Subject: Wafer handling front end for our new process tool

Hello,

Our new tool needs an equipment front end module with four load ports. It takes 300 mm wafers from closed 25-wafer carriers, passes them to the tool's two load locks, and brings them back. We plan 40 machines a year.

Carriers and ports follow SEMI E15.1, E57 and E62: ports 505 mm apart, carrier seat 900 mm above the floor, 9 kg a carrier. The locks bolt to the back. Their slits are 336 x 50 mm, 800 mm apart, centred 1,100 mm up. A wafer's centre must reach 230 mm behind the mounting face.

In service the machine may take 2.8 m of width, 1.7 m of depth and 3.3 m of height, with everything folded away, and weigh 2,000 kg. We roll it into the bay. After that, service staff reach only its right-hand end, and the back above the locks.

We need 150 wafers an hour, each set down within 0.2 mm and with its notch within 0.2 degrees. Filtered air must fall past the wafers at 0.3 m/s or more and keep room air out. No metal may touch a wafer. Waiting carriers are flushed with nitrogen. A power cut must not cost us a wafer, and a hand reaching into the ports must stop them.

The bay supplies 208 V three-phase at 40 A, a backed-up 208 V line at 20 A, air at 6 bar, nitrogen at 5 bar and vacuum at -60 kPa.

We can pay about 180,000 dollars a machine. A welding and machining shop will build it. There is no money for casting dies or large press tools, though a simple mould or two is fine, and only two fitters do the final assembly.

Regards,
Process Equipment Purchasing

The designer's answer:

**What the neighbours fix**

The outer ports lie 757.5 mm from the middle. With the robot's axis midway in the frame, a docked wafer's centre is 571 mm in front of it. The lock's handoff point is 375 + 230 = 605 mm behind it, so the locks set the reach.

Wafers lie at 944 to 1,184 mm in the carriers and at 1,100 mm in the locks. At 150 an hour, each gets 24 s of the robot's time.

**Reaching everything from a shallow room**

| Question | Chosen | Weighed | Why it loses |
|---|---|---|---|
| Serving four ports | One robot on a track | One fixed robot | The fork must enter the outer port square, so with the same 320 mm hand the wrist goes 757.5 mm across and 251 forward, 798 mm away. Each link needs at least 399 mm. With its 32 mm end the elbow then sweeps 431 mm, and the port struts stand 341 mm from the axis |
| Track drive | Linear motor | Ball screw | 1 m/s at lead 20 needs 3,000 rpm; a 20 mm screw, 17 at the root and fixed at one end and supported at the other, whirls near 890 over 1.9 m |
| | | Open toothed belt | Sheds wear dust in the clean room |
| Hands | Two, 10 mm apart | One | A second trip for every exchange at a lock |
| Port door's lift | Servo and ball screw | Air cylinder | Gives no position while the slots are scanned |

The arms have equal links of 161.1 mm. Belts of 2:1 and 1:2 keep the fork on a straight line. Full reach is 320 + 2 x 161.1 x sin 78° = 635 mm. Folded, the head sweeps about 283 mm and clears the struts by 58.

The lift's 400 mm stroke carries the lower fork's face from 929 to 1,329 mm. The upper fork runs 10 mm higher and still starts 5 mm below slot 1. The aligner's chuck, at 1,298 mm, stands at the left end within the same stroke.

**Stacked, because the ends are taken**

An electrical cabinet on the right would block the way to the robot; on the left nobody could open it. Height is free, so the machine is stacked: clean room up to 1,500 mm, fan plenum to about 2,100, electrical bay above.

Three fan filter units of 750 m³/h blow into a room of 2,198 x 630 mm: 0.625 m³/s over 1.38 m² gives 0.45 m/s at the deck. At wafer height the room widens to about 2,318 x 765 mm, and the mean falls to 0.35 m/s, a sixth above the need, for uneven flow and leaks. Units of 600 m³/h would give only 0.28 there. The larger ones draw up to 1.5 A each. Air enters by the front grille and leaves through slots in the floor. A pressure sensor lets the controller hold the overpressure by fan speed.

**One datum for ports and track**

Placement depends on ports, track and aligner staying put relative to each other. A bolted aluminium profile frame has a third of steel's modulus, and every joint can shift. A welded steel tube frame is cheap and can be machined as a whole: 1 mm is skimmed off the seats of ports, track and aligner in one set-up.

Each port's bulkhead stands on a ledge. The 14.8 mm keys in the 15 mm gaps between bulkheads hold the pitch.

The track bed is a 20 mm plate on bearers 600 mm apart. With about 50 kg at mid-span, one span alone sags 490 x 600³ / (48 x 69,000 x 200,000) = 0.16 mm. This repeats at each visit and is taught out.

**Opening a carrier**

Short strokes between two stops use air, which saves servos on 160 ports a year.

- **Dock:** a 20 mm cylinder draws the carrier in 70 mm with π/4 x (20² - 10²) x 0.6 = 141 N. A hook holds the carrier down.
- **Keys:** one 16 mm cylinder turns both through a scotch yoke. Its 40 mm stroke gives 90 degrees, and 90 N x 20 mm / 2 gives 0.9 N m a key.
- **Door:** it moves in 45 mm, then down 445. The raised mapping fork on its top then ends 9 mm above the seat level, below slot 1 at 44.

**Keeping the wafer through a power cut**

The fork and chuck valves latch, so they hold their state without power. The servos of the robot's lift and the port doors' lifts have brakes. The dock and door-pull cylinders are vented and stand still. Controls run from the backed-up line, motors and fan units from the mains.

**Forty a year without dies**

| Pieces | Material | Process, and what it asks of the shape |
|---|---|---|
| Frame | S235 | Sawn tube and laser-cut plate, welded; spare metal on the seats |
| Skin | DC01, mostly 2 mm | Punched or laser-cut, mostly folded, coated; open corners. M4 threads in the front panels get drawn collars, 3.6 mm in all |
| Floor plates, console case | 304 | Punched, folded |
| Bulkheads, docks, port doors, track, robot, arms | Mainly 6061-T6; robot cover and arm joint posts 304 | Mostly milled or routed, docks anodised; rounded pocket corners |
| Port tables, cheeks and floors | 6061-T6 | Routed, welded, coated |
| Kinematic pins; latch keys | 316; 304 | Turned; key heads milled |
| Forks and soles | Alumina | Fired and lapped flat; vacuum channels closed by a bonded sole |
| Aligner chuck | Dissipative PEEK | Turned |
| Door cups | Silicone | Pressed in a simple two-part mould |
| Belt guards | PETG | Printed, with snap legs |
| Guard frames; panes | 6063-T6; antistatic polycarbonate | Sawn extrusion; routed sheet |
| Transport gear | S235 | Laser or plasma-cut, welded |

Castings would suit the arms, but 80 forearms a year don't pay for dies.

**Bought parts and assembly**

Motors, actuators, guides, ball screws, belts, cylinders, valves, fan units, switchgear, light curtain and castors are bought.

1. Weld, machine and coat the frame; fit feet and transport gear.
2. Fit front panels, track, floor, robot and aligner.
3. Fit fan units and the wired electrical plate.
4. Bolt on four ports, built and tested on the bench, with six M8 screws each. The bench work suits two fitters; a port weighs an estimated 80 kg, so they need a hoist to mount it.
5. Fit roof, rear lower wall with its regulators, guards, doors and console; close the upper rear and left panels last.

**Check against the brief**

| Target | Verdict |
|---|---|
| 2.8 x 1.7 x 3.3 m | Met: about 2.46 x 1.49 x 2.93 m over folded console, port tables, isolator and roof rails, transport gear off |
| 2,000 kg | Estimated 1,520 kg installed, 1,650 with transport gear; to be weighed |
| Port pitch, seat, SEMI interfaces | Pitch and seat met as drawn: 505 and 900 mm. Dock pins and door keys are drawn, but their sizes, and the keys' 0.9 N m, must still be checked against E57 and E62; the table's sag under a 9 kg carrier to be tested |
| Locks, 230 mm behind the face | Met: reach allows 260; the slits are drawn 336 x 50 mm, 800 apart and centred 1,100 up |
| 150 wafers an hour | To be tested; estimated 200 without aligning. The cycle with each wafer's stop at the aligner must first be worked out against the 24 s |
| 0.2 mm, 0.2 degrees | To be tested |
| Air at 0.3 m/s, room air kept out | Mean met by the sum: 3 x 750 / 3,600 / 1.77 = 0.35 m/s over the wider room at wafer height; speed past the wafers and overpressure to be tested |
| No metal on wafers | Met: alumina and PEEK only |
| Nitrogen flushing | Four nozzles a port, up to 50 l/min; to be tested |
| Power cut; hand in the ports | Latching valves and brakes; light curtain. Both to be tested |
| Electrical supplies | Met: 4.2 + 2.6 + 4.5 = 11.3 A of 40, and 2.6 A of 20 |
| Air, nitrogen and vacuum supplies | Cylinders are sized at 6 bar; pressures at the ports and forks under full flow to be tested |
| Service access | Partly missed: robot, fans and electrics are reached by the doors on the right and the panels above the locks, but the aligner at the left end, the ports' drives and the regulators below the locks are not. The aligner must move to the right end, clear of the robot's way out, and the regulators to the back above the locks. To the buyer: may the ports' drives be serviced from the front? |
| 180,000 dollars | Not costed, so a priced parts list is needed before release; the tube frame, single robot, air-driven short strokes and absence of dies serve it |

Trade-offs I accept, some only with the change named:

- The brakes sit on the motors, so a broken belt would let a port door or the robot's platform sink, perhaps onto a hand. Each ball screw must get a power-off brake of its own, and a sensor that cuts the brake's current when the screw no longer follows its motor; room for both has to be found, and the drop before the brake holds tested.
- The arm cables twist up to 225 degrees over 390 mm. That is 577 a metre, where robot cables are commonly rated for up to 360, so the turn's range must shrink or the free length grow; their life is then to be tested.
- Up to 12 m³/h of spent nitrogen leaves through the port floors without an exhaust line, so the bay's ventilation must be checked. An oxygen monitor beside the ports must also shut the nitrogen off; its place and wiring, and a valve that closes without power, have to be worked out.
- The track's end stops are hydraulic and sit in the clean room, though below the wafers.
- The console must swing forward before the robot's service door opens.
- On its castors the machine is at least 2.73 m wide, and an outrigger castor may carry an estimated 440 kg of its rated 700 on an even floor. If its twin hangs over a dip it can take 2 x 440 = 880 kg, so castors and outriggers must be sized for that.

**Sinking lifts, cable twist, nitrogen, service access and castors: still to be drawn**

The model that follows has none of these changes yet. All of them hold up its release; the ports' drives await the buyer's answer.

design.py (build123d, millimetres) builds the pieces and their assembly, and ends with product, the parts list, where each made piece names the folder of its shop programs. Its other words: bodies: what moves as one, the first standing still; joins: how the copies of a body hold; joints: a tree, each at 0 in the pose drawn; stops: copies that meet at the end of a range; loops: pins that close a linkage; couples: gears, screws, belts and cables; order: each copy with the way it comes from, and how far; show: about six seconds of the product at work; carries: the load of its use; yearly: how many are made in a year; spec: the ratings, loads, sizes and flows of such a product; drives: what moves each axis; tools: tool points with their payload; harnesses: wires and cables with their ends, holds and runs, cut to length. Part 1 of 10:

FILE: design.py
"""Four-port equipment front end module for 300 mm wafers: sizes, features, pieces, then the order in which they are fitted."""
import functools
import math
import re
from collections import Counter

from build123d import *


# ---- Main sizes: x along the front, y from the front skin to the process tool, z from the floor
WIDTH, DEPTH, HEIGHT = 2370, 790, 2927  # the height is over the roof rails
SIDE_X = WIDTH / 2
BASE_Z, ROOF_Z = 105, 2845
PORT_COUNT, PORT_PITCH = 4, 505  # SEMI E15.1
PORT_XS = [PORT_PITCH * (k - (PORT_COUNT - 1) / 2) for k in range(PORT_COUNT)]
PORT_Y, SEAT_Z = 5, 900  # the port doors' faces and the carrier's seat
WAFER_D, WAFER_T, SLOT_PITCH, FIRST_SLOT = 300, 0.775, 10, 44  # SEMI M1, E1.9

# ---- Threads and screw heads, by metric size
PITCH = {3: 0.5, 4: 0.7, 5: 0.8, 6: 1, 8: 1.25, 10: 1.5, 12: 1.75, 16: 2, 20: 2.5, 24: 3}
CLEARANCE = {3: 3.4, 4: 4.5, 5: 5.5, 6: 6.6, 8: 9, 10: 11, 12: 13.5}
COLLAR_H = {4: 1.6, 5: 1.9}  # of a tapped collar that is drawn from the skin's sheet
CAP_HEAD = {3: 5.5, 4: 7, 5: 8.5, 6: 10, 8: 13}
BUTTON_HEAD = {3: 5.7, 4: 7.6, 5: 9.5, 6: 10.5, 8: 14, 10: 17.5}
HEX_HEAD = {10: (16, 6.4), 12: (18, 7.5)}
CAP_KEY = {3: 2.5, 4: 3, 5: 4, 6: 5, 8: 6}
BUTTON_KEY = {3: 2, 4: 2.5, 5: 3, 6: 4, 8: 5, 10: 6}
TAP_START = 0.5  # a tapped hole is cut from so far before the face
CAP, BUTTON, HEX, SUNK, GRUB = "ISO4762", "ISO7380", "ISO4017", "ISO10642", "ISO4026"
SCREW_NAMES = {CAP: "Cap screw", BUTTON: "Button screw", HEX: "Hexagon bolt", SUNK: "Countersunk screw", GRUB: "Set screw"}

# ---- Bought drive parts, to their catalogue sizes
RAIL_15, RAIL_20 = (15, 11, 15), (20, 14.6, 17.5)  # width, waist, height
RAIL_15_SEAT, RAIL_20_SEAT = 9.7, 9  # under the screw heads
SHORT_15, BLOCK_15, BLOCK_20 = (40, 23, 34, 24), (61.4, 39.4, 34, 28), (77.5, 50.5, 44, 30)  # length, steel length, width, height
BLOCK_15_HOLES, BLOCK_20_HOLES = (26, 26), (36, 32)  # along, across
SERVO_40 = dict(square=40, bolts=46, flange=5, spigot=(30, 2.5), shaft=(8, 25), length=115)
SERVO_60 = dict(square=60, bolts=70, flange=7.5, spigot=(50, 3), shaft=(14, 30), length=136)
CYLINDER_20 = dict(bore=20, square=35.5, dead=37, rod=10, nose=6, holes=22)
CYLINDER_16 = dict(bore=16, square=29, dead=35, rod=8, nose=4.5, holes=23)
BELT_PITCH, BELT_W, BELT_BACK, BELT_LINE = 3, 9, 0.8, 0.38  # HTD 3M; back and tooth roots from the pitch line
BELT_TOOTH, PULLEY_GROOVE = (1.9, 1.0, 1.1), (2.3, 1.4, 1.28)  # wide at the root, at the tip, deep
ARM_GROOVE = (*BELT_TOOTH[:2], 1.15)  # the arms' pulleys leave the teeth no play
BELT_TRAVEL, SHAFT_FLAT = 6, 1  # a motor slides so far in its slots, to fit and tension the belt; the depth of a driving flat
PULLEY_L, PULLEY_BELT, PULLEY_HUB, PULLEY_WALL = 18, 12, 6, 5
BEARING_6802, BEARING_608, BEARING_6000, BEARING_3200 = (15, 17.9, 24, 5), (8, 12.5, 22, 7), (10, 15.1, 26, 8), (10, 17, 30, 14)  # bore, split, outside, width
TIGHT = 0.02  # interference of a dowel in its hole
SEAT_FIT, JOURNAL_FIT = 0.01, 0.006  # and of a ball bearing in its seat (N7) and on its shaft (k5)
SLIP_FIT = 0.03  # play of a ring that is bonded in its seat, and of a pulley on its post

# ---- Materials and finishes
STEEL, SHEET_STEEL, STAINLESS = "mild steel S235", "steel DC01", "stainless steel 304"
ALU, ALU_SHEET, ALU_PROFILE = "aluminium 6061-T6", "aluminium 5052-H32", "aluminium 6063-T6"
WHITE, GREY, SILVER, BLACK, BRIGHT = "#ececec paint", "#cfcfcd paint", "aluminium", "#1d1e20 anodised", "stainless steel"

UP, DOWN, FRONT, BACK, LEFT, RIGHT = (0, 0, 1), (0, 0, -1), (0, -1, 0), (0, 1, 0), (-1, 0, 0), (1, 0, 0)
SIDES = (-1, 1)
CUT = Mode.SUBTRACT

# ---- Skin
SHEET, SEAM = 2, 3
PANEL_DEPTH, PANEL_RETURN, PANEL_EDGE = 35, 26, 15  # PANEL_EDGE: from a panel's edge to its screws
BAY_X = 1025  # between the pilasters
PANEL_SEAM_X = 363
LINTEL_Z, FASCIA_Z, GRILLE_Z, UPPER_Z = 1442, 1463.5, 1718, 2075
OUTER_PANEL_X = (PANEL_SEAM_X + BAY_X) / 2
WIDE_SCREWS, PANEL_SCREWS = 1400, 480  # between the two screws on an edge
GRILLE_SLOT, GRILLE_PITCH, GRILLE_COUNT, GRILLE_FIELD_X = (72, 13), (87, 23.5), (11, 11), 501
ROOF_FRONT = PANEL_DEPTH + SEAM
VENT_SLOT, VENT_PITCH, VENT_COUNT, VENT_YS = (30, 8), (34, 16), (4, 5), (150, 672)
HATCH, HATCH_T, HATCH_COLLAR, HATCH_OPENING, HATCH_SCREWS = 152, 3, 178, 110, 134
OUTER_HATCH_Y, MIDDLE_HATCH_Y = 520, 328
ROOF_RAIL_X, ROOF_RAIL_SPAN, ROOF_RAIL_D, ROOF_RAIL_WALL, ROOF_RAIL_BEND = 1130, 650, 25, 2, 45
RAIL_FOOT, RAIL_FOOT_SCREWS = (40, 74, 6), 54
DOOR_Y, DOOR_DEPTH = (40, DEPTH), 20
DOOR_PIVOT, DOOR_SWING = (1175, 51), {"Lower": 96, "Middle": 110, "Upper": 110}
DOOR_PIN, DOOR_EYE, LUG_T = 6, 6.3, 3
DOOR_ZS = {"Lower": (110, 1722), "Middle": (1727, 2071), "Upper": (2076, 2839)}
DOOR_EYE_AT = (DOOR_PIVOT[1] - sum(DOOR_Y) / 2, SIDE_X - DOOR_PIVOT[0])
LATCH_Y, LATCH_ZS, LATCH_THROW = 688, {"Lower": 1080, "Middle": 1899, "Upper": 2457.5}, 14
LATCH_PLATE, LATCH_OPENING, LATCH_HOLES = (120, 52), (94.5, 40.5), 108
DOOR_SWITCH_Y, DOOR_SWITCH_DROP = 748, 100
LEFT_ZS = {"lower": (110, 1468.5), "upper": (1471.5, ROOF_Z)}
REAR_SCREW_XS, SHORT_SCREW_XS = (-1000, 0, 1000), (-1000, -170, 660)  # on a whole edge, and beside the gland plate
REAR_SCREW_SLOT = 7.5  # long; the screw's head covers it
HOOK_HOLE, HOOK_HOLE_XS = 10, (-500, 500)
BAY_VENTS, BAY_VENT_Z = (280, 6, -220), 2200  # pitch, count and middle
SLIT, SLIT_XS, SLIT_Z, SLIT_FLANGE = (336, 50), (-400, 400), 1100, (1400, 170, 12)  # slit 300
SLIT_LEG, SLIT_WINDOW = 100, (430, 136)  # the flange's three legs; the skin's opening round each slit
SLIT_BOLT_PITCH, SLIT_BOLT_COUNT = (125, 96), (4, 2)  # M6, round each slit
UTILITY_AT, UTILITY, UTILITY_T, UTILITY_PITCH = (800, 330), (280, 200), 8, 80

# ---- Frame: sections are (width, height, wall)
FRAME_X, FRAME_Y, FRAME_TOP = 1159, (PANEL_DEPTH, 785), ROOF_Z - SHEET
MID_Y = sum(FRAME_Y) / 2
TUBE = 60
RAIL, HEAVY_RAIL, POST, HEADER, LINTEL = (TUBE, TUBE, 4), (TUBE, TUBE, 8), (120, TUBE, 5), (TUBE, 80, 4), (PANEL_DEPTH, 40, 2)
PILASTER, PILASTER_X, PILASTER_CAP = (SIDE_X - BAY_X, PANEL_DEPTH, 4), (SIDE_X + BAY_X) / 2, 12
POST_X, POST_CAP, EYE_THREAD, EYE_X = FRAME_X - POST[0] / 2, 20, 20, -20
KEEP, KEEPS = (12, 24, 3), [(SIDE_X - 41.5 - POST_X, z - BASE_Z) for z in LATCH_ZS.values()]  # slots for the latches' bolts
FRONT_RAIL_Y, REAR_RAIL_Y, SIDE_RAIL_X = FRAME_Y[0] + TUBE / 2, FRAME_Y[1] - TUBE / 2, FRAME_X - TUBE / 2
INSIDE_Y = (FRAME_Y[0] + TUBE, FRAME_Y[1] - TUBE)
LONG_RAIL, SHORT_RAIL, DECK_W = 2 * (FRAME_X - POST[0]), INSIDE_Y[1] - INSIDE_Y[0], 2 * (FRAME_X - TUBE)
FLOOR_Z, DECK_Z, BAY_Z, DECK_T = BASE_Z + TUBE, 1500, UPPER_Z + TUBE / 2, 3
BASE_RAIL_Z, DECK_RAIL_Z, TOP_RAIL_Z = BASE_Z + TUBE / 2, DECK_Z - TUBE / 2, FRAME_TOP - TUBE / 2
REAR_SEAMS = (BASE_Z, 900, DECK_RAIL_Z, UPPER_Z, TOP_RAIL_Z)
DECK_DROP = 7  # the decks lie below the tubes' round corners
SKIM = 1  # milled off the seats of ports, track and aligner in one set-up, after welding
STRUT, END_STRUT = (90, 50, 6), (60, 50, 6)
STRUT_Y, STRUT_L = 45 - SKIM, DECK_Z - HEADER[1] - FLOOR_Z
TRACK_BEARER, TRACK_BEARER_XS, SEAT_L = (80, 45, 8), (-900, -300, 300, 900), 340
DECK_BEARER = (40, 40, 4)
CABLE_NOTCH, CABLE_NOTCH_PITCH, DECK_NOTCH_W = (23, 100), 480, 26  # one at each corner of both decks; the fan deck's close round their bundles
TIE_HOLE, CROSS_TIES, CROSS_TIE_Z, BASE_TIES = 7, 500, -15, 180  # pairs of holes in the side rails' inner walls take cable ties
TIE_STRIP, TIE_STRIP_AT, STRIP_TIE_X, STRIP_TIES = (64, 3, 900), (1027, 800), 1015, (210, 5)  # the risers, on the front posts
OUTER_ROOF_X = (PANEL_SEAM_X + SEAM / 2 + FRAME_X) / 2
FOOT_X, FOOT_SILL, FOOT_HOLE = 960, (80, 736, 15), 18
LEDGE, LEDGE_KEY = (2 * FOOT_X - FOOT_SILL[0], 50, FOOT_SILL[2]), (14.8, 15, 5)
LEDGE_KEYS, LEDGE_KEY_R = [(x + PORT_PITCH / 2, LEDGE_KEY[1] / 2) for x in PORT_XS[:-1]], 4
FLOOR_Y, FLOOR_SLOT, FLOOR_SLOTS = (62, 250), (10, 70), (20, 10)  # slots: their pitch, and how many lie between two ties
FLOOR_TIES, FLOOR_LANES = (240, 9), (50, 150)  # hoses and cables are tied down in two lanes

# ---- Transport gear
GEAR_T, GEAR_Y = 10, 402  # plate, and the middle of the end beams
CASTOR_H, WHEEL_D, WHEEL_W, CASTOR_TRAIL, CASTOR_HOLE = 145, 100, 38, 32, 25
BEAM_X, BEAM_Z, BEAM_L = (1100, 1365), 60, 860
LASHING_HOLE, LASHING_PITCH = 30, 760
BEAM_RIBS, BEAM_BAR, RIB_POST_X = (-252, 0, 252), (50, 750, BASE_Z - BEAM_Z - GEAR_T), 1200
CASTOR_PLATE_X, CASTOR_PLATE_L, BEAM_CASTOR = (1190, BEAM_X[1]), 210, (1300, 585)
OUTRIGGER_X, OUTRIGGER_PAD, OUTRIGGER_PAD_Z = 1096, (108, 305), 272
OUTRIGGER_FLANGE_Z, OUTRIGGER_BOLT_ZS = (CASTOR_H, 392), (182, 266, 350)
OUTRIGGER_W, GUSSET_X, GUSSET_T = 72, 27, 8
REAR_FOOT_T = 20  # the rear foot overhangs its gusset
FRONT_REACH, REAR_REACH, REAR_CASTOR_IN = 408, 375, 50  # from the frame to the castors

# ---- Load port: x from its middle, y from the door's face, z from the carrier's seat
BULKHEAD_W, BULKHEAD_T, BULKHEAD_Z = 490, 15, (BASE_Z - SEAT_Z, 515)
PORT_BOLT_X, PORT_BOLT_ZS = 226, (-700, -46, 502)
BEZEL_W, BEZEL_T, BEZEL_Z, BEZEL_OPENING, BEZEL_SCREW = 470, 28, (-10, 492), (410, 352), (177, 422)
DISPLAY, DISPLAY_BACK, DISPLAY_Z, DISPLAY_SCREW = (262, 40, 6), (296, 52, 8), 383, (141, 362)
TABLE_Z, TABLE_T, TABLE_W, TABLE_L, TABLE_R = -58, 10, 484, 538, 30
RIM_H, RIM_T, TOP_BEVEL = 40, 5, 1.5
UNDER_TABLE, COVER_X = TABLE_Z - TABLE_T, TABLE_W / 2 - RIM_T
CHEEK_T, CHEEK_L, CHEEK_SCREW_ZS = 10, 160, (-620, -130)
COVER_T, COVER_Y, COVER_SEAM_X = 1.5, -478, 94
COVER_SLANT_X, COVER_SHOULDER_Y, COVER_SCREW = (154, 196), -456, (213, -340)
PORT_FLOOR_Z, FOOT_SLOT = (BULKHEAD_Z[0], BULKHEAD_Z[0] + 12), 13
PORT_VENT, PORT_VENTS, PORT_VENT_Y = (9, 190), (24, 15), -325  # slots too narrow for a finger; their pitch and count
PORT_KEY_AT, GATE_X, GATE_Y = (184, -452), 203, -42
READER_AT, READER = (-88, -34), (126, 38)

# Dock, from the wafers' axis: pins to SEMI E57
DOCK_STROKE, DOCKED_Y = 70, -166
DOCK_Y = DOCKED_Y - DOCK_STROKE
DOCK_HALF = ((132, -222), (132, -38), (166, -4), (166, 150))
DOCK_T, DOCK_WALL, DOCK_GAP, DOCK_SEAM_Y = 18, 8, 3, -16
DOCK_SCREWS = [(side * x, y) for x, y in ((116, -206), (148, 100)) for side in SIDES]
KINEMATIC_PINS, PIN_D, PIN_H, PIN_SHANK = ((-115, 80), (115, 80), (0, -120)), 12, 13, 8
NOZZLES = [(side * x, y) for x, y in ((83, -154), (132, 120)) for side in SIDES]
PLUNGERS = ((-92, 32), (92, 32), (-26, -112), (-46, 76))  # three for seating, one for presence
INFO_PADS = ((-77, -118), (77, -118), (-31, -144), (31, -144), (-33, -48))
DOCK_RAIL_X, DOCK_RAIL_Y, SHORT_GUIDE, SHORT_GUIDE_SCREWS = 88, -10, 140, 120
TONGUE_X, TONGUE, DOCK_CYLINDER_Z = -36, (30, 10), -88
TRAY_Z, SIDE_OUTLET_Z = -31, -24.5  # the floor on which the dock's hoses lie, and their height
HOOK_AT, HOOK_L, HOOK_T = (78, -33), 45, 4
VANE, VANE_SCREWS, QUARTER_TURN = ((-22, 15), 30, 26), ((-17, -7), (-17, -19)), 90
SPINDLE_PLAY = 0.025
VANE_PORTS, VANE_LEAD, SPINDLE = ((-8, 7), (4, 7)), (-8, -4), (6, 2.5)  # the spindle's diameter, and from its axis to its flat

# Door, from the middle of its face: SEMI E62
PORT_DOOR, PORT_DOOR_Z, PORT_DOOR_R, DOOR_GAP = (365, 307), 166.5, 10, 2
FACE_T, DOOR_T = 10, 44
DOOR_SCREWS = [(x, side * 146.5) for x in (-168, -56, 56, 168) for side in SIDES]
KEY_X, KEY_STEM, KEY_HEAD, KEY_PROUD = 129, 5, (4, 13), 11
CUPS, CUP_D, CUP_SINK = ((-70, 105), (70, -105)), 57, 4
CUP = [(3, 0), (20, 0), (CUP_D / 2, 3.4), (CUP_D / 2, 4.5), (CUP_D / 2 - 1, 4.5), (19.6, 1.5), (3, 1.5)]
PIN_NOSE, PIN_COLLAR, DOOR_SENSOR_AT = 9, (1.5, 3), (-10, -128)
PIN_THREAD, PIN_BORE, PIN_VENT = 6, (1.8, 6), (1.5, 4.2)  # bore and vent: diameter and height
BUSH, BUSH_FLANGE, KEY_SHANK, PIN_BARB = 24, (28, 2), 8, 12
YOKE_STROKE, CRANK_Y, YOKE_T = 40, (FACE_T + 0.1, 22), 6
CRANK_PIN = YOKE_STROKE / 2
KEY_CYLINDER_AT = (-100, FACE_T + CYLINDER_16["square"] / 2, -8)
MAPPER_AT, MAPPER_X, MAPPER_L, MAPPER_HUB = (42, PORT_DOOR[1] / 2 + VANE[1] / 2), 80, 113, 10

# Door drive
PULL_STROKE, DROP_STROKE, DOOR_LEAD = 45, 445, 4
MAPPER_SWING, MAPPING_FROM, MAPPING_TO, BUFFER_H = 130, 42, 300, 20  # the drop at which the mapper swings out; those at which its beam is over slot 25 and under slot 1
SLIDE_Z = (PORT_FLOOR_Z[1] + BUFFER_H + DROP_STROKE, PORT_FLOOR_Z[1] + BUFFER_H + DROP_STROKE + 133)
SLIDE_Y = (-BLOCK_20[3] - 15, -BLOCK_20[3])
LIFT_RAIL_X, LIFT_RAIL_L, LIFT_RAIL_SCREWS, LIFT_BLOCK_Z = -56, 560, (180, 4), SLIDE_Z[0] + 63
SHELF_Z = (SLIDE_Z[0] + 10, SLIDE_Z[0] + 30)
PULL_RAIL_Y = -118
DOOR_BEAM_W, DOOR_BEAM_Z = 40, (SHELF_Z[1] + BLOCK_15[3], SHELF_Z[1] + BLOCK_15[3] + 25)
PULL_CYLINDER_Z = DOOR_BEAM_Z[1] + 25
STEM_T, STEM_SCREW_Z, STEM_SCREWS, BEAM_SCREWS, BEAM_LUG_T = 12, PORT_DOOR_Z - 130, 70, 22, 12
DOOR_SCREW_AT, DOOR_BELT, DOOR_TEETH = (56, -72), 75, 20
SLIDE_X, SHELF_X, SHELF_TIP = (LIFT_RAIL_X - 26, 40), (-22, DOOR_SCREW_AT[0] + 26), PULL_RAIL_Y - SHORT_GUIDE / 2 - 2
DOOR_MOTOR_AT = (DOOR_SCREW_AT[0] + DOOR_BELT, DOOR_SCREW_AT[1])
DRIVE_Z = (SLIDE_Z[1], SLIDE_Z[1] + 20)
DOOR_MOTOR_Z, DOOR_PULLEY_Z, FOOT_BEARING_Z = DRIVE_Z[1] - 6, DRIVE_Z[1] + 0.5, PORT_FLOOR_Z[1] - BEARING_608[3]
THRUST_Z, MOTOR_SCREW_SINK = DRIVE_Z[0] + 4, 2.5
PULLEY_NOSE, SCREW_NUT_Z = DOOR_PULLEY_Z - THRUST_Z - BEARING_3200[3], DOOR_PULLEY_Z + PULLEY_L - THRUST_Z
BELT_GUARD_R, BELT_GUARD_H, BELT_GUARD_T = 16, 30, 1.6
GUARD_LEG, GUARD_LEG_T, GUARD_LEG_X, GUARD_BARB, GUARD_PLAY = 10, 3, 33, (0.7, 4), 0.2  # its snap legs: wide; thick; from the screw; the barb's height and lead-in
BOARD, BOARD_T, BOARD_R, BOARD_AT, BOARD_SCREWS, BOARD_RELIEF = (100, 160), 1.6, 3, (-150, -215), (90, 150), 5
DOOR_NUT, BEAM_SLOT = 24, (DOOR_BEAM_W + 6, (DOOR_BEAM_Z[0] - DROP_STROKE - 6, PULL_CYLINDER_Z + 50), 6)

# Hoses and leads of a port
CHEEK_X, CHEEK_LIP, LIP_Z = CHEEK_T - COVER_X, (5, 44), (-470, -210)  # the left cheek's inner face; its lip carries both loops
TIE_SLOT, TIE_PITCH, TRUNK_R = (5, 9), 13, 9  # a cable tie passes two slots; the bundles' middle stands off by TRUNK_R
TRUNK_Y, DOCK_TIE_Z, DOOR_TIE_Z, STEM_TIE_ZS = -182, -240, -440, (-125, -55)
TOW_T, TOW_TIE = 3, (-80, -228)
DOOR_CHANNEL, DOOR_NOTCH, DOOR_GROOVE, DOOR_NOTCH_X = 44, 16, 3.5, 72
VALVES_AT, VALVE_BASE, VALVE_PITCH, VALVE_SCREWS = (-70, -345), (64, 116, 26), 13, 102  # on the cheek: y, z
VALVE_STATIONS, VALVE_OUTLET_ZS, VALVE_INLET_XS = ("pull", "key", "mapper", "cup", "hook", "dock"), (7, 19), (10, 24)
PURGE_AT, PURGE_BASE, PURGE_BODY, PURGE_OUTLET_ZS = (-100, -505), (38, 150, 5), (38, 84, 125), (60, 74, 88, 102)
COUPLING_AT, COUPLING_L, COUPLING_PORTS = (-150, -680), 24, 20
FITTING = (8, 8, 2.5)  # push-in fitting for a hose of 4: across, proud, bore
LEAD_HOLE, DISPLAY_LEAD, DISPLAY_LEAD_IN = 8, (-120, DISPLAY_Z), (-196, -105)
GATE_SCREW_Y, GATE_LEAD_Y = -8, -20
SLIDE_OUT, SLIDE_OUT_Z = (30, 12, 26), PORT_DOOR_Z + PORT_DOOR[1] / 2 + DOOR_GAP  # the sensor over the opening
SLIDE_OUT_SOCKET = (10, 1, 19)
SENSOR_POCKET = (SLIDE_OUT[0] + 0.4, (SLIDE_OUT_Z - 10, SLIDE_OUT_Z + SLIDE_OUT[2] + 0.2), 6)

# The port board's sockets, each with the leads that end in it and their nets, pin by pin. The three seat plungers are in series
BUS = ("+24V", "GND", "BUS_A", "BUS_B")  # RS-485
SWITCHES = {name: ("+24V", f"{name.upper()}_HOME", f"{name.upper()}_OUT") for name in VALVE_STATIONS}
PORT_SOCKETS = {
    "J1": {"machine": ("24V_IN", "GND", "DRIVE_IN", "GND", "HOST_TX", "HOST_RX", "CURTAIN", "GND")},
    "J2": {"motor": ("MOTOR_24V", *BUS[1:])},
    "J3": {"valves": ("VALVE_24V", *BUS)},
    "J4": {"purge": BUS}, "J5": {"reader": BUS}, "J6": {"display": BUS, "protrusion": (*BUS[:2], "SLID_OUT")},
    "J7": {"plunger 1": ("+24V", "SEAT_1"), "plunger 2": ("SEAT_1", "SEAT_2"), "plunger 3": ("SEAT_2", "SEATED"), "plunger 4": ("+24V", "PRESENT"), "hook": SWITCHES["hook"]},
    "J8": {"pull": SWITCHES["pull"], "key": SWITCHES["key"], "mapper": SWITCHES["mapper"], "door": (*BUS[:2], "DOOR_ON"), "head 1": BUS[:2], "head 2": (*BUS[:2], "WAFER")},
    "J9": {"dock": SWITCHES["dock"]},
    "J10": {"receiver": (*BUS[:2], "GATE")},
    "J11": {"keys": ("VALVE_24V", "LOAD", "UNLOAD", "KEY_LAMP")},
    "J12": {"sender": BUS[:2]},
}

# ---- Track, from the middle of the bed's underside
TRACK_Z, TRACK_TRAVEL, ROBOT_X = BASE_Z + TRACK_BEARER[1], 780, PORT_XS[-1]  # the robot is parked at the service door
BED, BED_R, BED_SCREW_Y = (2040, 300, 20), 6, 70
TRACK_RAIL_L, TRACK_RAIL_Y, TRACK_BLOCK_X = 1860, 112, 100
SLING_HOLE, SLING_HOLES = 20, [(i * (BED[0] / 2 - 30), j * TRACK_RAIL_Y) for i in SIDES for j in SIDES]
TRACK_RAIL_SCREWS = (240, 8)  # pitch and count: every fourth hole of the rail
MAGNETS, COIL, MOTOR_H = (1824, 80, 8.2), (244, 77), 40
SADDLE, SADDLE_Z = (350, 300), (BED[2] + BLOCK_20[3], BED[2] + BLOCK_20[3] + 20)
TRACK_STOP, TRACK_STOP_HOLES = (30, 80, 56), 52
DAMPER_L, DAMPER_STROKE, DAMPER_PROUD = 70, 20, 34
RAIL_EDGE = (6, 3)  # the front rail is pushed against it; the rear one is set from the saddle
RAIL_EDGE_Y = (RAIL_20[0] + RAIL_EDGE[0]) / 2 - TRACK_RAIL_Y
MAGNET_SCREWS, MAGNET_SCREW_Y, COIL_HOLES, ROBOT_BOLTS = (144, 13), 35.5, (200, 50), (316, 220)
MAGNET_PLATE_T, MAGNET_SCREW_SLOT = 4.5, 9
CHAIN, CHAIN_INSIDE, CHAIN_R, CHAIN_LINK, CHAIN_LINKS = (73, 35), (57, 25), 75, 46, 19  # wide and high; links in the two straight runs
CHAIN_AT, CHAIN_END, CHAIN_HOLES = (66, 2 * MID_Y - FLOOR_Y[0] - FLOOR_LANES[1]), 40, 44
CHAIN_TOW_X, CHAIN_TOW_T, CHAIN_END_T = (14, 74), 3, 8
CHAIN_TOP = FLOOR_Z + SHEET + 2 * CHAIN_R + CHAIN[1]

# ---- Robot, from its axis on the saddle
BODY, BODY_PLATE, BODY_H = 290, 15, 585
COLUMN_W, COLUMN_Y, COLUMN_SCREWS = 282, (120, 140), 140
ROBOT_PLUG = (50, 38)  # its gland, from the socket's axis and mouth
ROBOT_SOCKET_AT, COLUMN_TIE, CABLE_POST = (-102, 480), (-127, 310), (8, 130, 12)  # the post: across, long, and its thread
ROBOT_COVER_T, ROBOT_COVER_SCREWS = 1.5, ((133, -220), (133, 220))
ROBOT_FAN, ROBOT_FAN_Z, ROBOT_FAN_BORE, ROBOT_FAN_SCREWS, DRUM_GAP = (92, 60), 300, 86, 108, 1  # the fan: square, and deep with its hood
LIFT_STROKE, LIFT_LEAD = 400, 10
COLUMN_RAIL_X, COLUMN_RAIL_L, COLUMN_RAIL_SCREWS, COLUMN_BLOCK_ZS = 58, 545, (120, 5), (45, 140)
CARRIER_Y, CARRIER_Z = (COLUMN_Y[0] - SHORT_15[3] - 15, COLUMN_Y[0] - SHORT_15[3]), (BODY_PLATE, BODY_H - BODY_PLATE - LIFT_STROKE)
PLATFORM_Z = (105, 130)
PLATFORM_SCREWS = [(side * 28, sum(PLATFORM_Z) / 2) for side in SIDES]
LIFT_SCREW_AT, LIFT_BELT, LIFT_TEETH = (108, 54), 150, 30
LIFT_MOTOR_AT = (LIFT_SCREW_AT[0], LIFT_SCREW_AT[1] - LIFT_BELT)
BRIDGE_Z, LIFT_MOTOR_Z, LIFT_SHOULDER_Z, LIFT_PULLEY_Z = (42, 60), 50, 72, 18
TURN_BODY, LIFT_NUT, SUPPORT_PILOT = 100, 28, 36
TURN_H, TURN_RANGE, TURN_BOLTS, DRUM_BOLTS = 42, 225, 116, 52
DRUM_D, DRUM_WALL, DRUM_FLOOR, DRUM_SEAT = 200, 5, 12, 192
DRUM_Z, HEAD_Z, HEAD_T, HEAD_RIM = PLATFORM_Z[1] + TURN_H, BODY_H + 22, 20, 6

# Arms, from the shoulder on the head plate
SHOULDER_X, LINK = 55, 161.1  # the link's length suits a belt of 486
BIG_TEETH, SMALL_TEETH = 72, 36
BIG_END, SMALL_END, LINK_WALL, LINK_FLOOR = 44, 32, 4, 6
ARM_HOME, ARM_RANGE = 40, 118  # folded back from square to the reach, and the whole swing
UPPER_ARM_Z, UPPER_LID_T, FOREARM_Z, FOREARM_LID_T = (3, 31), 5, (42, 75), 2
UPPER_TEETH_Z, FORE_TEETH_Z, HUB_D, HUB_BOLTS, WRIST_Z = (15, 25), (54, 64), 46, 35, 80
SHOULDER_BOLTS, OUTPUT_BOLTS = 56, 34
POST_COLLAR, ELBOW_SHANK, WRIST_SHANK, SHOULDER_BORE, ELBOW_BORE, WRIST_BORE = 17, 18, 14, 4.2, 5.2, 4
LID_SCREWS = ((48, 0), (113, 0))
LID_RIB, LID_RIB_PLAY, LID_RIB_ENDS = (8, 4), 0.3, (20, 56)  # wide and deep; from the walls; from the elbow, the further one on the hose's side
HAND, FORK_Y, FORK_T, FORK_W = 320, (-380, -130), 3, 120  # from the wrist to the wafer's middle
FORK_Z, HAND_T, BRACKET_T, HAND_TIP, HAND_BOLT_START = 99, 8, 12, -162, {-1: 80, 1: 25}
RISER, RISER_AT, RISER_SCREWS = (12, 60), (111, -12), 40  # lifts the upper hand past the lower wafer, beside the wrist, so that it stays short of the slit
FORK_PADS, PAD_RIM, PAD_H, FORK_ROOT = ((-47, -42), (47, -42), (0, 70)), (14, 16), 0.3, 155  # the rims inside and outside; the root stays whole from here
FORK_PORT_Y, SOLE_T, FORK_CHANNEL = -150, 0.5, (3, 1)
FORK_SCREWS = [(side * 20, -155) for side in SIDES] + [(0, -136)]  # two beside the channel, one behind its end
VACUUM_WAY, GALLERY_D, SWIVEL_D, SWIVEL_L, SWIVEL_RING, FACE_RING, FACE_SEAT = 2.5, 3, 10, 5, (7, 1.5), (4, 1.5), (7.2, 1.15)
SWIVEL_GROOVE, SWIVEL_RING_Z = (7.4, 2), 2.8  # across its root and wide; from the spigot's foot
SWIVEL_LEAD, SWIVEL_RELIEF = (1.2, 20), (20, 0.5)  # the ring's lead-in to ISO 3601-2: long, and degrees; the hand's recess: across and deep
SHOULDER_PORT, ELBOW_PORT_Z = (15, 28), 71.5  # the shoulder's: degrees from the link, and height
NIPPLE, NIPPLE_SEAT, NIPPLE_SINK = 3, 5.5, 0.5  # each hose in a link ends on a barbed nipple M3 with a sealing washer, on a spot face so wide and deep
ARM_FLANGE = (2, 1)  # high and thick: below the teeth of the standing pulleys, above those of the hubs
ELBOW_COLLAR = (28, (FOREARM_Z[0] + LINK_FLOOR + 0.4, FORE_TEETH_Z[0] - ARM_FLANGE[1]))  # for the elbow pulley's set screw
BELT_LOCK, BELT_LOCK_AT = (42, 7.5), 45  # long and thick; its middle from the big pulley, whence it travels 71
GRIP_VALVES, GRIP_VALVES_Y, GRIP_VALVE_SCREWS, GRIP_PORT_PITCH = (44, 30, 50), 62, 56, 14

# ---- Aligner, from its axis on the shelf
ALIGNER_AT, ALIGNER_SHELF_T = (-985, MID_Y, 1235), 10
ALIGNER_W, ALIGNER_Y, ALIGNER_H, ALIGNER_BELT, ALIGNER_TEETH = 90, (-45, 255), 40, 210, (36, 20)
CHUCK_D, CHUCK_Z, SPINDLE_FOOT, SPINDLE_BORE = 50, 63, 2, 4.2
CHUCK_BORE, CHUCK_SEAT, CHUCK_RECESS = 3, (12, 4), (CHUCK_D - 6, 0.5)  # seat and recess: diameter, and their floors below the rim
BELT_ROOM_H, STEPPER_Z, STEPPER_HOLES, ALIGNER_PULLEY_Z = 22, 26, 31, 20
CHUCK_VALVE, CHUCK_VALVE_AT, CHUCK_VALVE_SCREWS, CHUCK_VALVE_PORT = (20, 56, 34), (-78, 170), 32, 10
ALIGNER_SCREWS, SHELF_SCREW_PITCH, NOTCH_SENSOR_HOLES = ((-36, 0), (36, 0), (0, 248)), 240, ((-22, 12), (22, 12))

# ---- Guards, and what stands on the pilasters
GUARD_X, GUARD_Z, GUARD_L, GUARD_T = 1046, (812, 1492), 532, 30
GUARD_BAR, GUARD_POST, GUARD_SLOT, PANE_T = 36, 62, (6, 7), 5
GUARD_OPENING = (GUARD_L - GUARD_BAR - GUARD_POST, GUARD_Z[1] - GUARD_Z[0] - 2 * GUARD_BAR)
GUARD_SCREWS = (180, 4)  # two on each side of the pane
CURTAIN, CURTAIN_Y = (22, 26, 570), -GUARD_L + GUARD_POST - 15
STOP_BOX, STOP_BOX_AT, STOP_Z, STOP_CONTACT_L = (84, 88, 218), (1109, 1047), 1110, 45
SIGN, SIGN_T, SIGN_Z, STOP_SEAM = (74, 112), 3, 1000, (4, 8)
SIGN_BOX_H, LEFT_STOP, LEFT_STOP_AT = 126, (72, 96, 88), (-1146, -44, 1122)
TOWER_AT, TOWER_D, TOWER_CORE, TOWER_Z = (1140, -44), 72, 30, (2246, 2506)
ALARM_AT, CAMERA_AT = (-PILASTER_X, 2022), (-1122, 2774)

# ---- Console: y and z are the machine's
CONSOLE_PIVOT, CONSOLE_SWING, KNUCKLE, HINGE_PIN = (1176, -11), 90, (20, 40), (10, 32)
SWING_ARM_X, SWING_ARM_Z = (SIDE_X + 2, SIDE_X + 7), (1010, 1658)
CONSOLE_X, CONSOLE_Y, CONSOLE_Z = 1255, (2, 490), (880, 1722)
STILE_Y, GRIP_Y = (494, 560), (562, 586)
HINGE_SCREWS, SWING_ARM_SCREWS, GRIP_SCREWS = (220, 3), 560, 720
SCREEN, SCREEN_AT, SCREEN_BACK = (420, 360), (258, 1460), (378, 326, 48)
SCREEN_WINDOW, SCREEN_GAP = (354, 288), 1.5
SCREEN_SOCKETS, SCREEN_SOCKET_DEPTH = {"hub 1": -81, "hub 2": 42, "link": 138, "screen": 168}, 28  # in its underside
SERVICE_PLATE, SERVICE_T, SERVICE_PLATE_AT = (340, 252), 3, (255, 1081)
SERVICE_SOCKETS, SERVICE_SWITCHES, SERVICE_ROW = (-78, 45), (-36, 86), -102

# ---- Air system
FFU, FFU_RIM, FFU_PITCH, FFU_Z, FILTER_H = (700, 600, 220), 20, 725, DECK_Z - DECK_DROP, 70
FAN_CONTROL, FAN_CONTROL_Y = (120, 70, 36), -170
FAN_INLET, FAN_STRAP, FAN_RINGS, FAN_WIRE = 232, (260, 30, 4), range(76, 220, 20), 2  # the finger guard's rings leave gaps of 8
FFU_XS = (-FFU_PITCH, 0, FFU_PITCH)
PREFILTER, PREFILTER_Z = (LONG_RAIL / 2, 25, UPPER_Z - GRILLE_Z - TUBE - 2 * SHEET), GRILLE_Z + TUBE / 2 + SHEET
CHANNEL = (30, 15, SHEET)
IONIZER_L, IONIZER_Y, LAMP_L, LAMP_Y, INNER_CAMERA_XS = 1900, 250, FFU_PITCH - 30, 620, (-760, 100, 760)
ROOM_SENSOR_AT = ((SLIT_LEG - SLIT_FLANGE[0]) / 2, 1330)
MEDIA, UNION_L, REGULATOR_L, REGULATOR_PORT, DISTRIBUTOR_T, DISTRIBUTOR_PITCH = ("air", "nitrogen", "vacuum"), 28, 70, 9, 15, 11

# ---- Electrical plate: u along it as seen from the rear, v up, w out from it
GEAR_PLATE, GEAR_PLATE_Z, GEAR_PLATE_SCREWS = (DECK_W - 10, 640, 3), 2444, 520
GEAR_FACE_Y = INSIDE_Y[0] + GEAR_PLATE[2]
DIN_L, DIN_U, DIN_VS, DIN_SCREWS = 1100, -330, (150, -120), (520, 3)
DIN_ROWS = ((("Earth terminals", -820), ("Backup breaker", -740), ("Power supply", -640), ("Power supply", -520), ("Fuse row", -325), ("Safety controller", -90), ("Controller", 60), ("Network switch", 160)),
            (("Mains terminals", -795), ("Fan breaker", -660), ("Drive breaker", -612), ("Contactor", -545), ("Contactor", -495), ("Field terminals", -110)))
SCREWED_GEAR = {"Main breaker": (-940, 175, 44), "Line filter": (-940, -118, 44), "Robot drive": (420, 215, 276), "Computer": (800, 215, 240)}  # u, v, and between its two screws
GEAR_FLANGE, SOCKET_PROUD, DETECTOR_AT = (12, 4), 4, (-90, 262)
DUCT, DUCT_WALL, DUCT_VS, DUCT_SCREWS, DUCT_SLOT, DUCT_SLOTS = (1960, 60, 80), 2, (15, -250), (900, 3), 14, (40, 48)
DUCT_SCREW_SLOT = 14  # long, as the duct's base is punched
TERMINAL_PITCH, END_STOP, PLUG_PITCH, POLE_PITCH, FUSE_PITCH = 5.2, 10, 3.5, 17.8, 6.2

# Cables from the field terminals: nets, kind, diameter, then the amps and the clamps to which the terminals are wired on, one for all cores or one for each
DEVICE_BUS, GUARD_SIGNALS, CONTACT = ("24V", "0V", "A", "B"), ("24V", "0V", "OSSD 1", "OSSD 2"), ("24V", "closed")
STOP_CONTACTS = ("test 1", "channel 1", "test 2", "channel 2")
TOOL_SIGNALS = ("stop out 1", "stop out 2", "stop in 1", "stop in 2", "hoist halt 1", "hoist halt 2", "24V", "0V", "slit 1 open", "slit 2 open", "slit 1 clear", "slit 2 clear")
PORT_AMPS = (1, 1, 4.7, 4.7) + (0.02,) * 4  # logic; door motor at its rating, and valves; signals
SIGNAL_CABLE, ALIGNER_CABLE = ("0.25 cable", 4.6), ("0.34 twisted cable", 4.6)
FIELD = {
    **{f"port {n + 1}": (PORT_SOCKETS["J1"]["machine"], "0.75 twisted cable", 7, PORT_AMPS, ("port fuses",) * 2 + ("motor fuses",) * 2 + (f"serial {n + 1}",) * 2 + ("port enables", f"serial {n + 1}")) for n in range(PORT_COUNT)},
    "tool": (TOOL_SIGNALS, "0.25 cable", 7.4, 0.1, "tool signals"),
    **{f"{name.lower()} door": (GUARD_SIGNALS, *SIGNAL_CABLE, 0.05, "doors") for name in DOOR_ZS},
    **{f"{medium} switch": (CONTACT, *SIGNAL_CABLE, 0.01, "inputs") for medium in MEDIA},
    "right stop": (STOP_CONTACTS, *SIGNAL_CABLE, 0.01, "stops"),
    "reset": (CONTACT, "0.25 flex cable", 3.8, 0.01, "stops"),
    "receiver": (GUARD_SIGNALS, "0.14 cable", 3.9, 0.1, "curtain"),
    "screen": (DEVICE_BUS[:2], "0.5 flex cable", 5, 1.1, "field fuses"),
    "mute": (CONTACT, "0.25 flex cable", 3.8, 0.01, "inputs"),
    "tower": (("red", "amber", "green", "buzzer", "0V"), "0.25 cable", 5.2, 0.2, "outputs"),
    "left stop": (STOP_CONTACTS, *SIGNAL_CABLE, 0.01, "stops"),
    "sender": (GUARD_SIGNALS[:2], "0.14 cable", 3.9, 0.1, "curtain"),
    "alarm": (DEVICE_BUS[:2], *SIGNAL_CABLE, 0.1, "outputs"),
    "lamp": (DEVICE_BUS[:2], *ALIGNER_CABLE, 0.5, "outputs"),
    "ionizer": (("24V", "0V", "OK"), *ALIGNER_CABLE, 0.4, ("field fuses",) * 2 + ("inputs",)),
    "stepper": (DEVICE_BUS, *ALIGNER_CABLE, 1.5, ("motor fuses",) * 2 + ("bus 1",) * 2),
    "notch": (DEVICE_BUS, *ALIGNER_CABLE, 0.2, ("field fuses",) * 2 + ("bus 2",) * 2),
    "valve": (DEVICE_BUS, *ALIGNER_CABLE, 0.1, ("field fuses",) * 2 + ("bus 3",) * 2),
    "pressure": (DEVICE_BUS, *ALIGNER_CABLE, 0.05, ("field fuses",) * 2 + ("bus 4",) * 2),
    "fan bus": (DEVICE_BUS[1:], "0.25 screened twisted cable", 4.6, 0.01, "bus 5"),
}
FIELD_CORES = [name for name, (nets, *_) in FIELD.items() for _ in nets]

# The gear's catalogue sizes: wide, high between its clamps, deep
GEAR = {"Main breaker": (76, 130, 70), "Line filter": (76, 136, 80), "Backup breaker": (2 * POLE_PITCH, 85, 75.5), "Fan breaker": (2 * POLE_PITCH, 85, 75.5), "Drive breaker": (3 * POLE_PITCH, 85, 75.5),
        "Contactor": (45, 85, 98), "Power supply": (86, 125, 135), "Fuse row": (280, 90, 90), "Safety controller": (180, 100, 120), "Controller": (110, 100, 110), "Network switch": (72, 100, 120),
        "Earth terminals": (102, 72, 56), "Mains terminals": (150, 72, 56), "Field terminals": (TERMINAL_PITCH * len(FIELD_CORES) + 2 * END_STOP, 56, 48), "Robot drive": (360, 176, 170), "Computer": (320, 176, 84)}

# Groups of clamps, and sockets: copy, u from its middle, its upper or lower side, w, and the clamps' pitch or the plug's name
UPPER, LOWER = 1, -1
SERVO_AXES = ("coil", "lift", "turn", "lower arm", "upper arm")
CLAMPS = {
    "main line": ("Main breaker-1", 0, UPPER, 24, 25), "main load": ("Main breaker-1", 0, LOWER, 24, 25), "trip coil": ("Main breaker-1", 28, LOWER, 50, PLUG_PITCH),
    "filter line": ("Line filter-1", 0, UPPER, 24, 14), "filter load": ("Line filter-1", -8, LOWER, 24, 14), "filter earth": ("Line filter-1", 30, UPPER, 24, 14),
    "main earth": ("Earth terminals-1", -35, UPPER, 24, 10), "backup earth": ("Earth terminals-1", 35, UPPER, 24, 10),
    "frame earths": ("Earth terminals-1", -30, LOWER, 24, 10), "heavy earths": ("Earth terminals-1", -10, LOWER, 24, 10), "light earths": ("Earth terminals-1", 20, LOWER, 24, 10),
    "phases in": ("Mains terminals-1", -35, LOWER, 24, 20), "phases out": ("Mains terminals-1", -35, UPPER, 24, 10),
    "switched in": ("Mains terminals-1", 15, LOWER, 24, TERMINAL_PITCH), "switched drive": ("Mains terminals-1", 15, UPPER, 24, TERMINAL_PITCH), "switched supply": ("Mains terminals-1", 36, UPPER, 24, TERMINAL_PITCH),
    "fans terminals": ("Mains terminals-1", 55, UPPER, 24, TERMINAL_PITCH), "fans feed": ("Mains terminals-1", 55, LOWER, 24, TERMINAL_PITCH),
    **{f"{name.lower()} {role}": (f"{name} breaker-1", 0, side, 24, POLE_PITCH) for name in ("Backup", "Fan", "Drive") for role, side in (("line", UPPER), ("load", LOWER))},
    **{f"contactor {n} {role}": (f"Contactor-{n}", 0, *place) for n in (1, 2) for role, place in (("line", (UPPER, 24, 12)), ("load", (LOWER, 24, 12)), ("coil", (UPPER, 50, 9)))},
    **{f"{name} supply {role}": (f"Power supply-{n + 1}", u, LOWER, w, 7.6) for n, name in enumerate(("control", "motor")) for role, u, w in (("in", -20, 24), ("bond", 20, 24), ("out", 20, 44))},
    **{name: ("Fuse row-1", k * FUSE_PITCH, LOWER, 44, FUSE_PITCH) for name, k in {"motor fuses in": -20, "motor fuses": -14, "control fuses in": -8, "port fuses": -3, "field fuses": 6, "gear fuses": 16}.items()},
    **{name: ("Safety controller-1", u, LOWER, w, PLUG_PITCH) for w, names in ((36, ("contactors", "safety supply", "tool signals", "torque off")), (52, ("port enables", "doors", "stops", "curtain"))) for name, u in zip(names, range(-66, 67, 44))},
    **{name: ("Controller-1", u, LOWER, w, PLUG_PITCH) for w, names in ((28, ("bus 1", "bus 2", "bus 3")), (46, ("inputs", "outputs", "controller supply"))) for name, u in zip(names, (-36, 0, 36))},
    **{name: ("Controller-1", u, LOWER, 64, PLUG_PITCH) for name, u in (("bus 4", -36), ("bus 5", 36))},
    "smoke input": ("Controller-1", -36, UPPER, 20, PLUG_PITCH), "controller net": ("Controller-1", 0, LOWER, 68, "RJ45"),
    "switch supply": ("Network switch-1", -20, LOWER, 20, PLUG_PITCH), "drive halt": ("Robot drive-1", -2 * DUCT_SLOTS[0], LOWER, 36, "pluggable 5.08 3"),
    **{f"switch {k + 1}": ("Network switch-1", 20 - 40 * (k // 4), LOWER, 72 - 16 * (k % 4), "RJ45") for k in range(7)},
    **{name: ("Robot drive-1", DUCT_SLOTS[0] * (k - 4), LOWER, w, plug) for k, (name, w, plug) in enumerate((
        ("drive mains", 24, "pluggable 5.08 4"), ("drive supply", 44, "pluggable 5.08 2"), ("drive net", 68, "RJ45"), ("coil feed", 62, "pluggable 5.08 4"), ("lift feed", 62, "pluggable 5.08 6"),
        ("turn feed", 62, "pluggable 5.08 4"), ("lower arm feed", 62, "pluggable 3.81 4"), ("upper arm feed", 62, "pluggable 3.81 4"), ("grip feed", 62, "pluggable 3.81 4")))},
    **{f"{axis} encoder feed": ("Robot drive-1", DUCT_SLOTS[0] * (k - 1), LOWER, 26, "D-sub 9") for k, axis in enumerate(SERVO_AXES)},
    "exhaust feed": ("Robot drive-1", 4 * DUCT_SLOTS[0], LOWER, 30, "pluggable 5.08 3"),

    **{name: ("Computer-1", DUCT_SLOTS[0] * (k - 3.5), LOWER, w, plug) for k, (name, w, plug) in enumerate((
        ("computer net", 68, "RJ45"), ("host net", 68, "RJ45"), ("screen link", 68, "RJ45"), ("computer supply", 36, "pluggable 5.08 2"), *((f"serial {n + 1}", 36, "D-sub 9") for n in range(PORT_COUNT))))},
    **{f"{name} {role}": ("Field terminals-1", TERMINAL_PITCH * (FIELD_CORES.index(name) + (FIELD_CORES.count(name) - len(FIELD_CORES)) / 2), side, 24, TERMINAL_PITCH) for name in FIELD for role, side in (("terminals", UPPER), ("feed", LOWER))},
}

# Ways for cables through the frame
GLAND_X, GLAND_Y, GLAND_Z = (710, FRAME_X - 90), FRAME_Y[1] + UTILITY_T, (1775, TOP_RAIL_Z - SEAM / 2)
ISOLATOR, ISOLATOR_AT, ISOLATOR_SCREWS = (240, 200, 130), (860, 1880), (260, 160)
ISOLATOR_GLAND_W, ISOLATOR_GLAND_L = 105, 28  # from its back, and long
INLET_XS, INLET_Z = {"Mains gland": 950, "Backup gland": 770, "Tool socket": 890, "Host socket": 830}, 2733
MAINS_CABLE_D, BACKUP_CABLE_D = 16.6, 10.1
SLEEVE_AT, SLEEVE, SLEEVE_COLLAR, SLEEVE_TIE = (1125, 2340), (30, 35), (42, 14), (5, 7)  # bore and outside; across and long; the tie's hole and its height
TOWER_LEAD = (SLEEVE_AT[0] - TOWER_AT[0], SLEEVE_AT[1] - TOWER_Z[0])
BUSH_HOLE, BUSH_BORE, SPIGOT = 18, 10, (9, 12)
CONSOLE_BUSH_AT, CONSOLE_NOTCH, POST_BUSH_Z, RAIL_BUSH_X = (19, 935), (8, 60), 2300, 960  # the notch: from the console's front edge, and high
CONSOLE_TIE, CROSSOVER_AT, EARTH_TIE_AT = (210, 20), (700, 2385), (1015, 2520)
CURTAIN_LEAD_Z, CURTAIN_HOLE = GUARD_Z[0] + 4.5, 8
FRAME_STUD_AT, DOOR_STUD_AT, STUD_L, STUD_COLLAR, STUD_BASE = (1112, 2650), (130, 2770), 16, 5, (25, 1.5)


# ---- Features. A span is (from, to), or one size about the middle. Across x a point is (y, z), across y (x, z), across z (x, y)
def span(size):
    return tuple(sorted(size)) if isinstance(size, tuple) else (-size / 2, size / 2)


def middle(size):
    return sum(span(size)) / 2


def extent(size):
    return span(size)[1] - span(size)[0]


def corners(w, h, at=(0, 0)):
    return [(at[0] + i * w / 2, at[1] + j * h / 2) for i in SIDES for j in SIDES]


def polar(r, angle):
    return r * math.cos(math.radians(angle)), r * math.sin(math.radians(angle))


def bolt_circle(d, count=4, start=45, at=(0, 0)):
    return [(at[0] + x, at[1] + y) for x, y in (polar(d / 2, start + 360 * k / count) for k in range(count))]


def row(pitch, count, at=0):
    return [at + pitch * (k - (count - 1) / 2) for k in range(count)]


def both_sides(half):
    """The whole outline from its right half."""
    return half + [(-u, *rest) for u, *rest in reversed(half)]


def pull(sketch, along, axis="z", mode=Mode.ADD):
    """Extrudes a sketch over a span of an axis."""
    low, high = span(along)
    plane = {"x": Plane.YZ.offset(low), "y": Plane.XZ.offset(-high), "z": Plane.XY.offset(low)}[axis]
    extrude(sketch.moved(plane.location), amount=high - low, dir=plane.z_dir, mode=mode)


def pads(w, h, along, at=((0, 0),), r=0, axis="z", mode=Mode.ADD):
    """Rectangles with corner radius r, one at each point."""
    with BuildSketch() as outline:
        with Locations(*at):
            RectangleRounded(w, h, r) if r else Rectangle(w, h)
    pull(outline.sketch, along, axis, mode)


def block(x, y, z, r=0, axis="z", mode=Mode.ADD):
    """A block over three spans; r rounds its edges along the axis."""
    u, v, along = {"x": (y, z, x), "y": (x, z, y), "z": (x, y, z)}[axis]
    pads(extent(u), extent(v), along, [(middle(u), middle(v))], r, axis, mode)


def rod(d, along, at=((0, 0),), axis="z", mode=Mode.ADD):
    with BuildSketch() as outline:
        with Locations(*at):
            Circle(d / 2)
    pull(outline.sketch, along, axis, mode)


def bore(d, along, at=((0, 0),), axis="z"):
    rod(d, along, at, axis, CUT)


def motor_slots(d, along, at, angle=0):
    """Holes drawn out along the belt, which runs at this angle to x."""
    with BuildSketch() as outline:
        with Locations(*at):
            SlotCenterToCenter(BELT_TRAVEL, d, rotation=angle)
    pull(outline.sketch, along, "z", CUT)


def screw_slots(d, length, along, at, axis="z"):
    """Clearance holes drawn out along x, which take up the scatter of a long row of screws."""
    with BuildSketch() as outline:
        with Locations(*at):
            SlotOverall(length, CLEARANCE[d])
    pull(outline.sketch, along, axis, CUT)


def hexagon(flats, along, mode=Mode.ADD):
    with BuildSketch() as outline:
        RegularPolygon(flats / 2, 6, major_radius=False)
    pull(outline.sketch, along, "z", mode)


def polygon(points):
    """A sketch through points (u, v), or (u, v, radius) at a round corner."""
    with BuildSketch() as outline:
        Polygon(*[p[:2] for p in points], align=None)
        for u, v, radius in [p for p in points if len(p) == 3]:
            fillet(outline.vertices().sort_by_distance((u, v, 0))[0], radius)
    return outline.sketch


def prism(points, along, axis="z", mode=Mode.ADD):
    pull(polygon(points), along, axis, mode)


def turned(points, mode=Mode.ADD):
    """Revolves a profile of (r, z) about z."""
    revolve(polygon(points).moved(Plane.XZ.location), Axis.Z, mode=mode)


def wrapped(r1, r2, centres):
    """The sketch of a band drawn round two circles, at the origin and at x = centres."""
    lean = math.degrees(math.acos((r1 - r2) / centres))
    (x1, y1), (x2, y2) = polar(r1, lean), polar(r2, lean)
    with BuildSketch() as outline:
        with BuildLine():
            Line((x1, -y1), (centres + x2, -y2))
            ThreePointArc((centres + x2, -y2), (centres + r2, 0), (centres + x2, y2))
            Line((centres + x2, y2), (x1, y1))
            ThreePointArc((x1, y1), (-r1, 0), (x1, -y1))
        make_face()
    return outline.sketch


def folded(line, t, along, axis="z"):
    """Sheet of thickness t to the left of a line of points, bent at an inside radius of t."""
    points = [Vector(*p) for p in line]
    normals = [(b - a).normalized().rotate(Axis.Z, 90) for a, b in zip(points, points[1:])]
    near, far = [], []
    for k, p in enumerate(points):
        before, after = normals[max(k - 1, 0)], normals[min(k, len(normals) - 1)]
        q, turn = p + (before + after) * (t / (1 + before.dot(after))), before.cross(after).Z
        radii = ((), ()) if abs(turn) < 1e-6 else ((2 * t,), (t,)) if turn > 0 else ((t,), (2 * t,))
        near.append((p.X, p.Y, *radii[0]))
        far.append((q.X, q.Y, *radii[1]))
    prism(near + far[::-1], along, axis)


def pan(w, h, depth, end_return=0, side_return=0, t=SHEET):
    """A panel whose face lies on y = 0, folded back on four sides, with open corners and returns at top and bottom or at the sides."""
    def section(size, back):
        half = [(size / 2, 0), (size / 2, depth)] + [(size / 2 - back, depth)] * bool(back)
        return [(-u, v) for u, v in reversed(half)] + half
    relief = 4 * t + 1
    folded(section(w, side_return), t, h - relief)
    folded([(v, -u) for u, v in section(h, end_return)], t, w - relief, "x")


def tube(section, along, axis="z"):
    """Hollow section of (width, height, wall)."""
    w, h, wall = section
    pads(w, h, along, r=1.5 * wall, axis=axis)
    pads(w - 2 * wall, h - 2 * wall, along, r=0.5 * wall, axis=axis, mode=CUT)


def tie_slots(along, at, axis):
    """Two slots at each point, for a cable tie round a bundle that runs upright on a wall, or along x on a level plate."""
    size, (du, dv) = (TIE_SLOT[::-1], (0, TIE_PITCH / 2)) if axis == "z" else (TIE_SLOT, (TIE_PITCH / 2, 0))
    pads(*size, along, [(u + side * du, v + side * dv) for u, v in at for side in SIDES], TIE_SLOT[0] / 2 - 0.1, axis, CUT)


def fittings(face, way, at, axis="z", deep=4):
    """Push-in fittings that stand on a face, toward the plus or minus way of the axis."""
    rod(FITTING[0], (face, face + way * FITTING[1]), at, axis)
    bore(FITTING[2], (face - way * deep, face + way * FITTING[1]), at, axis)
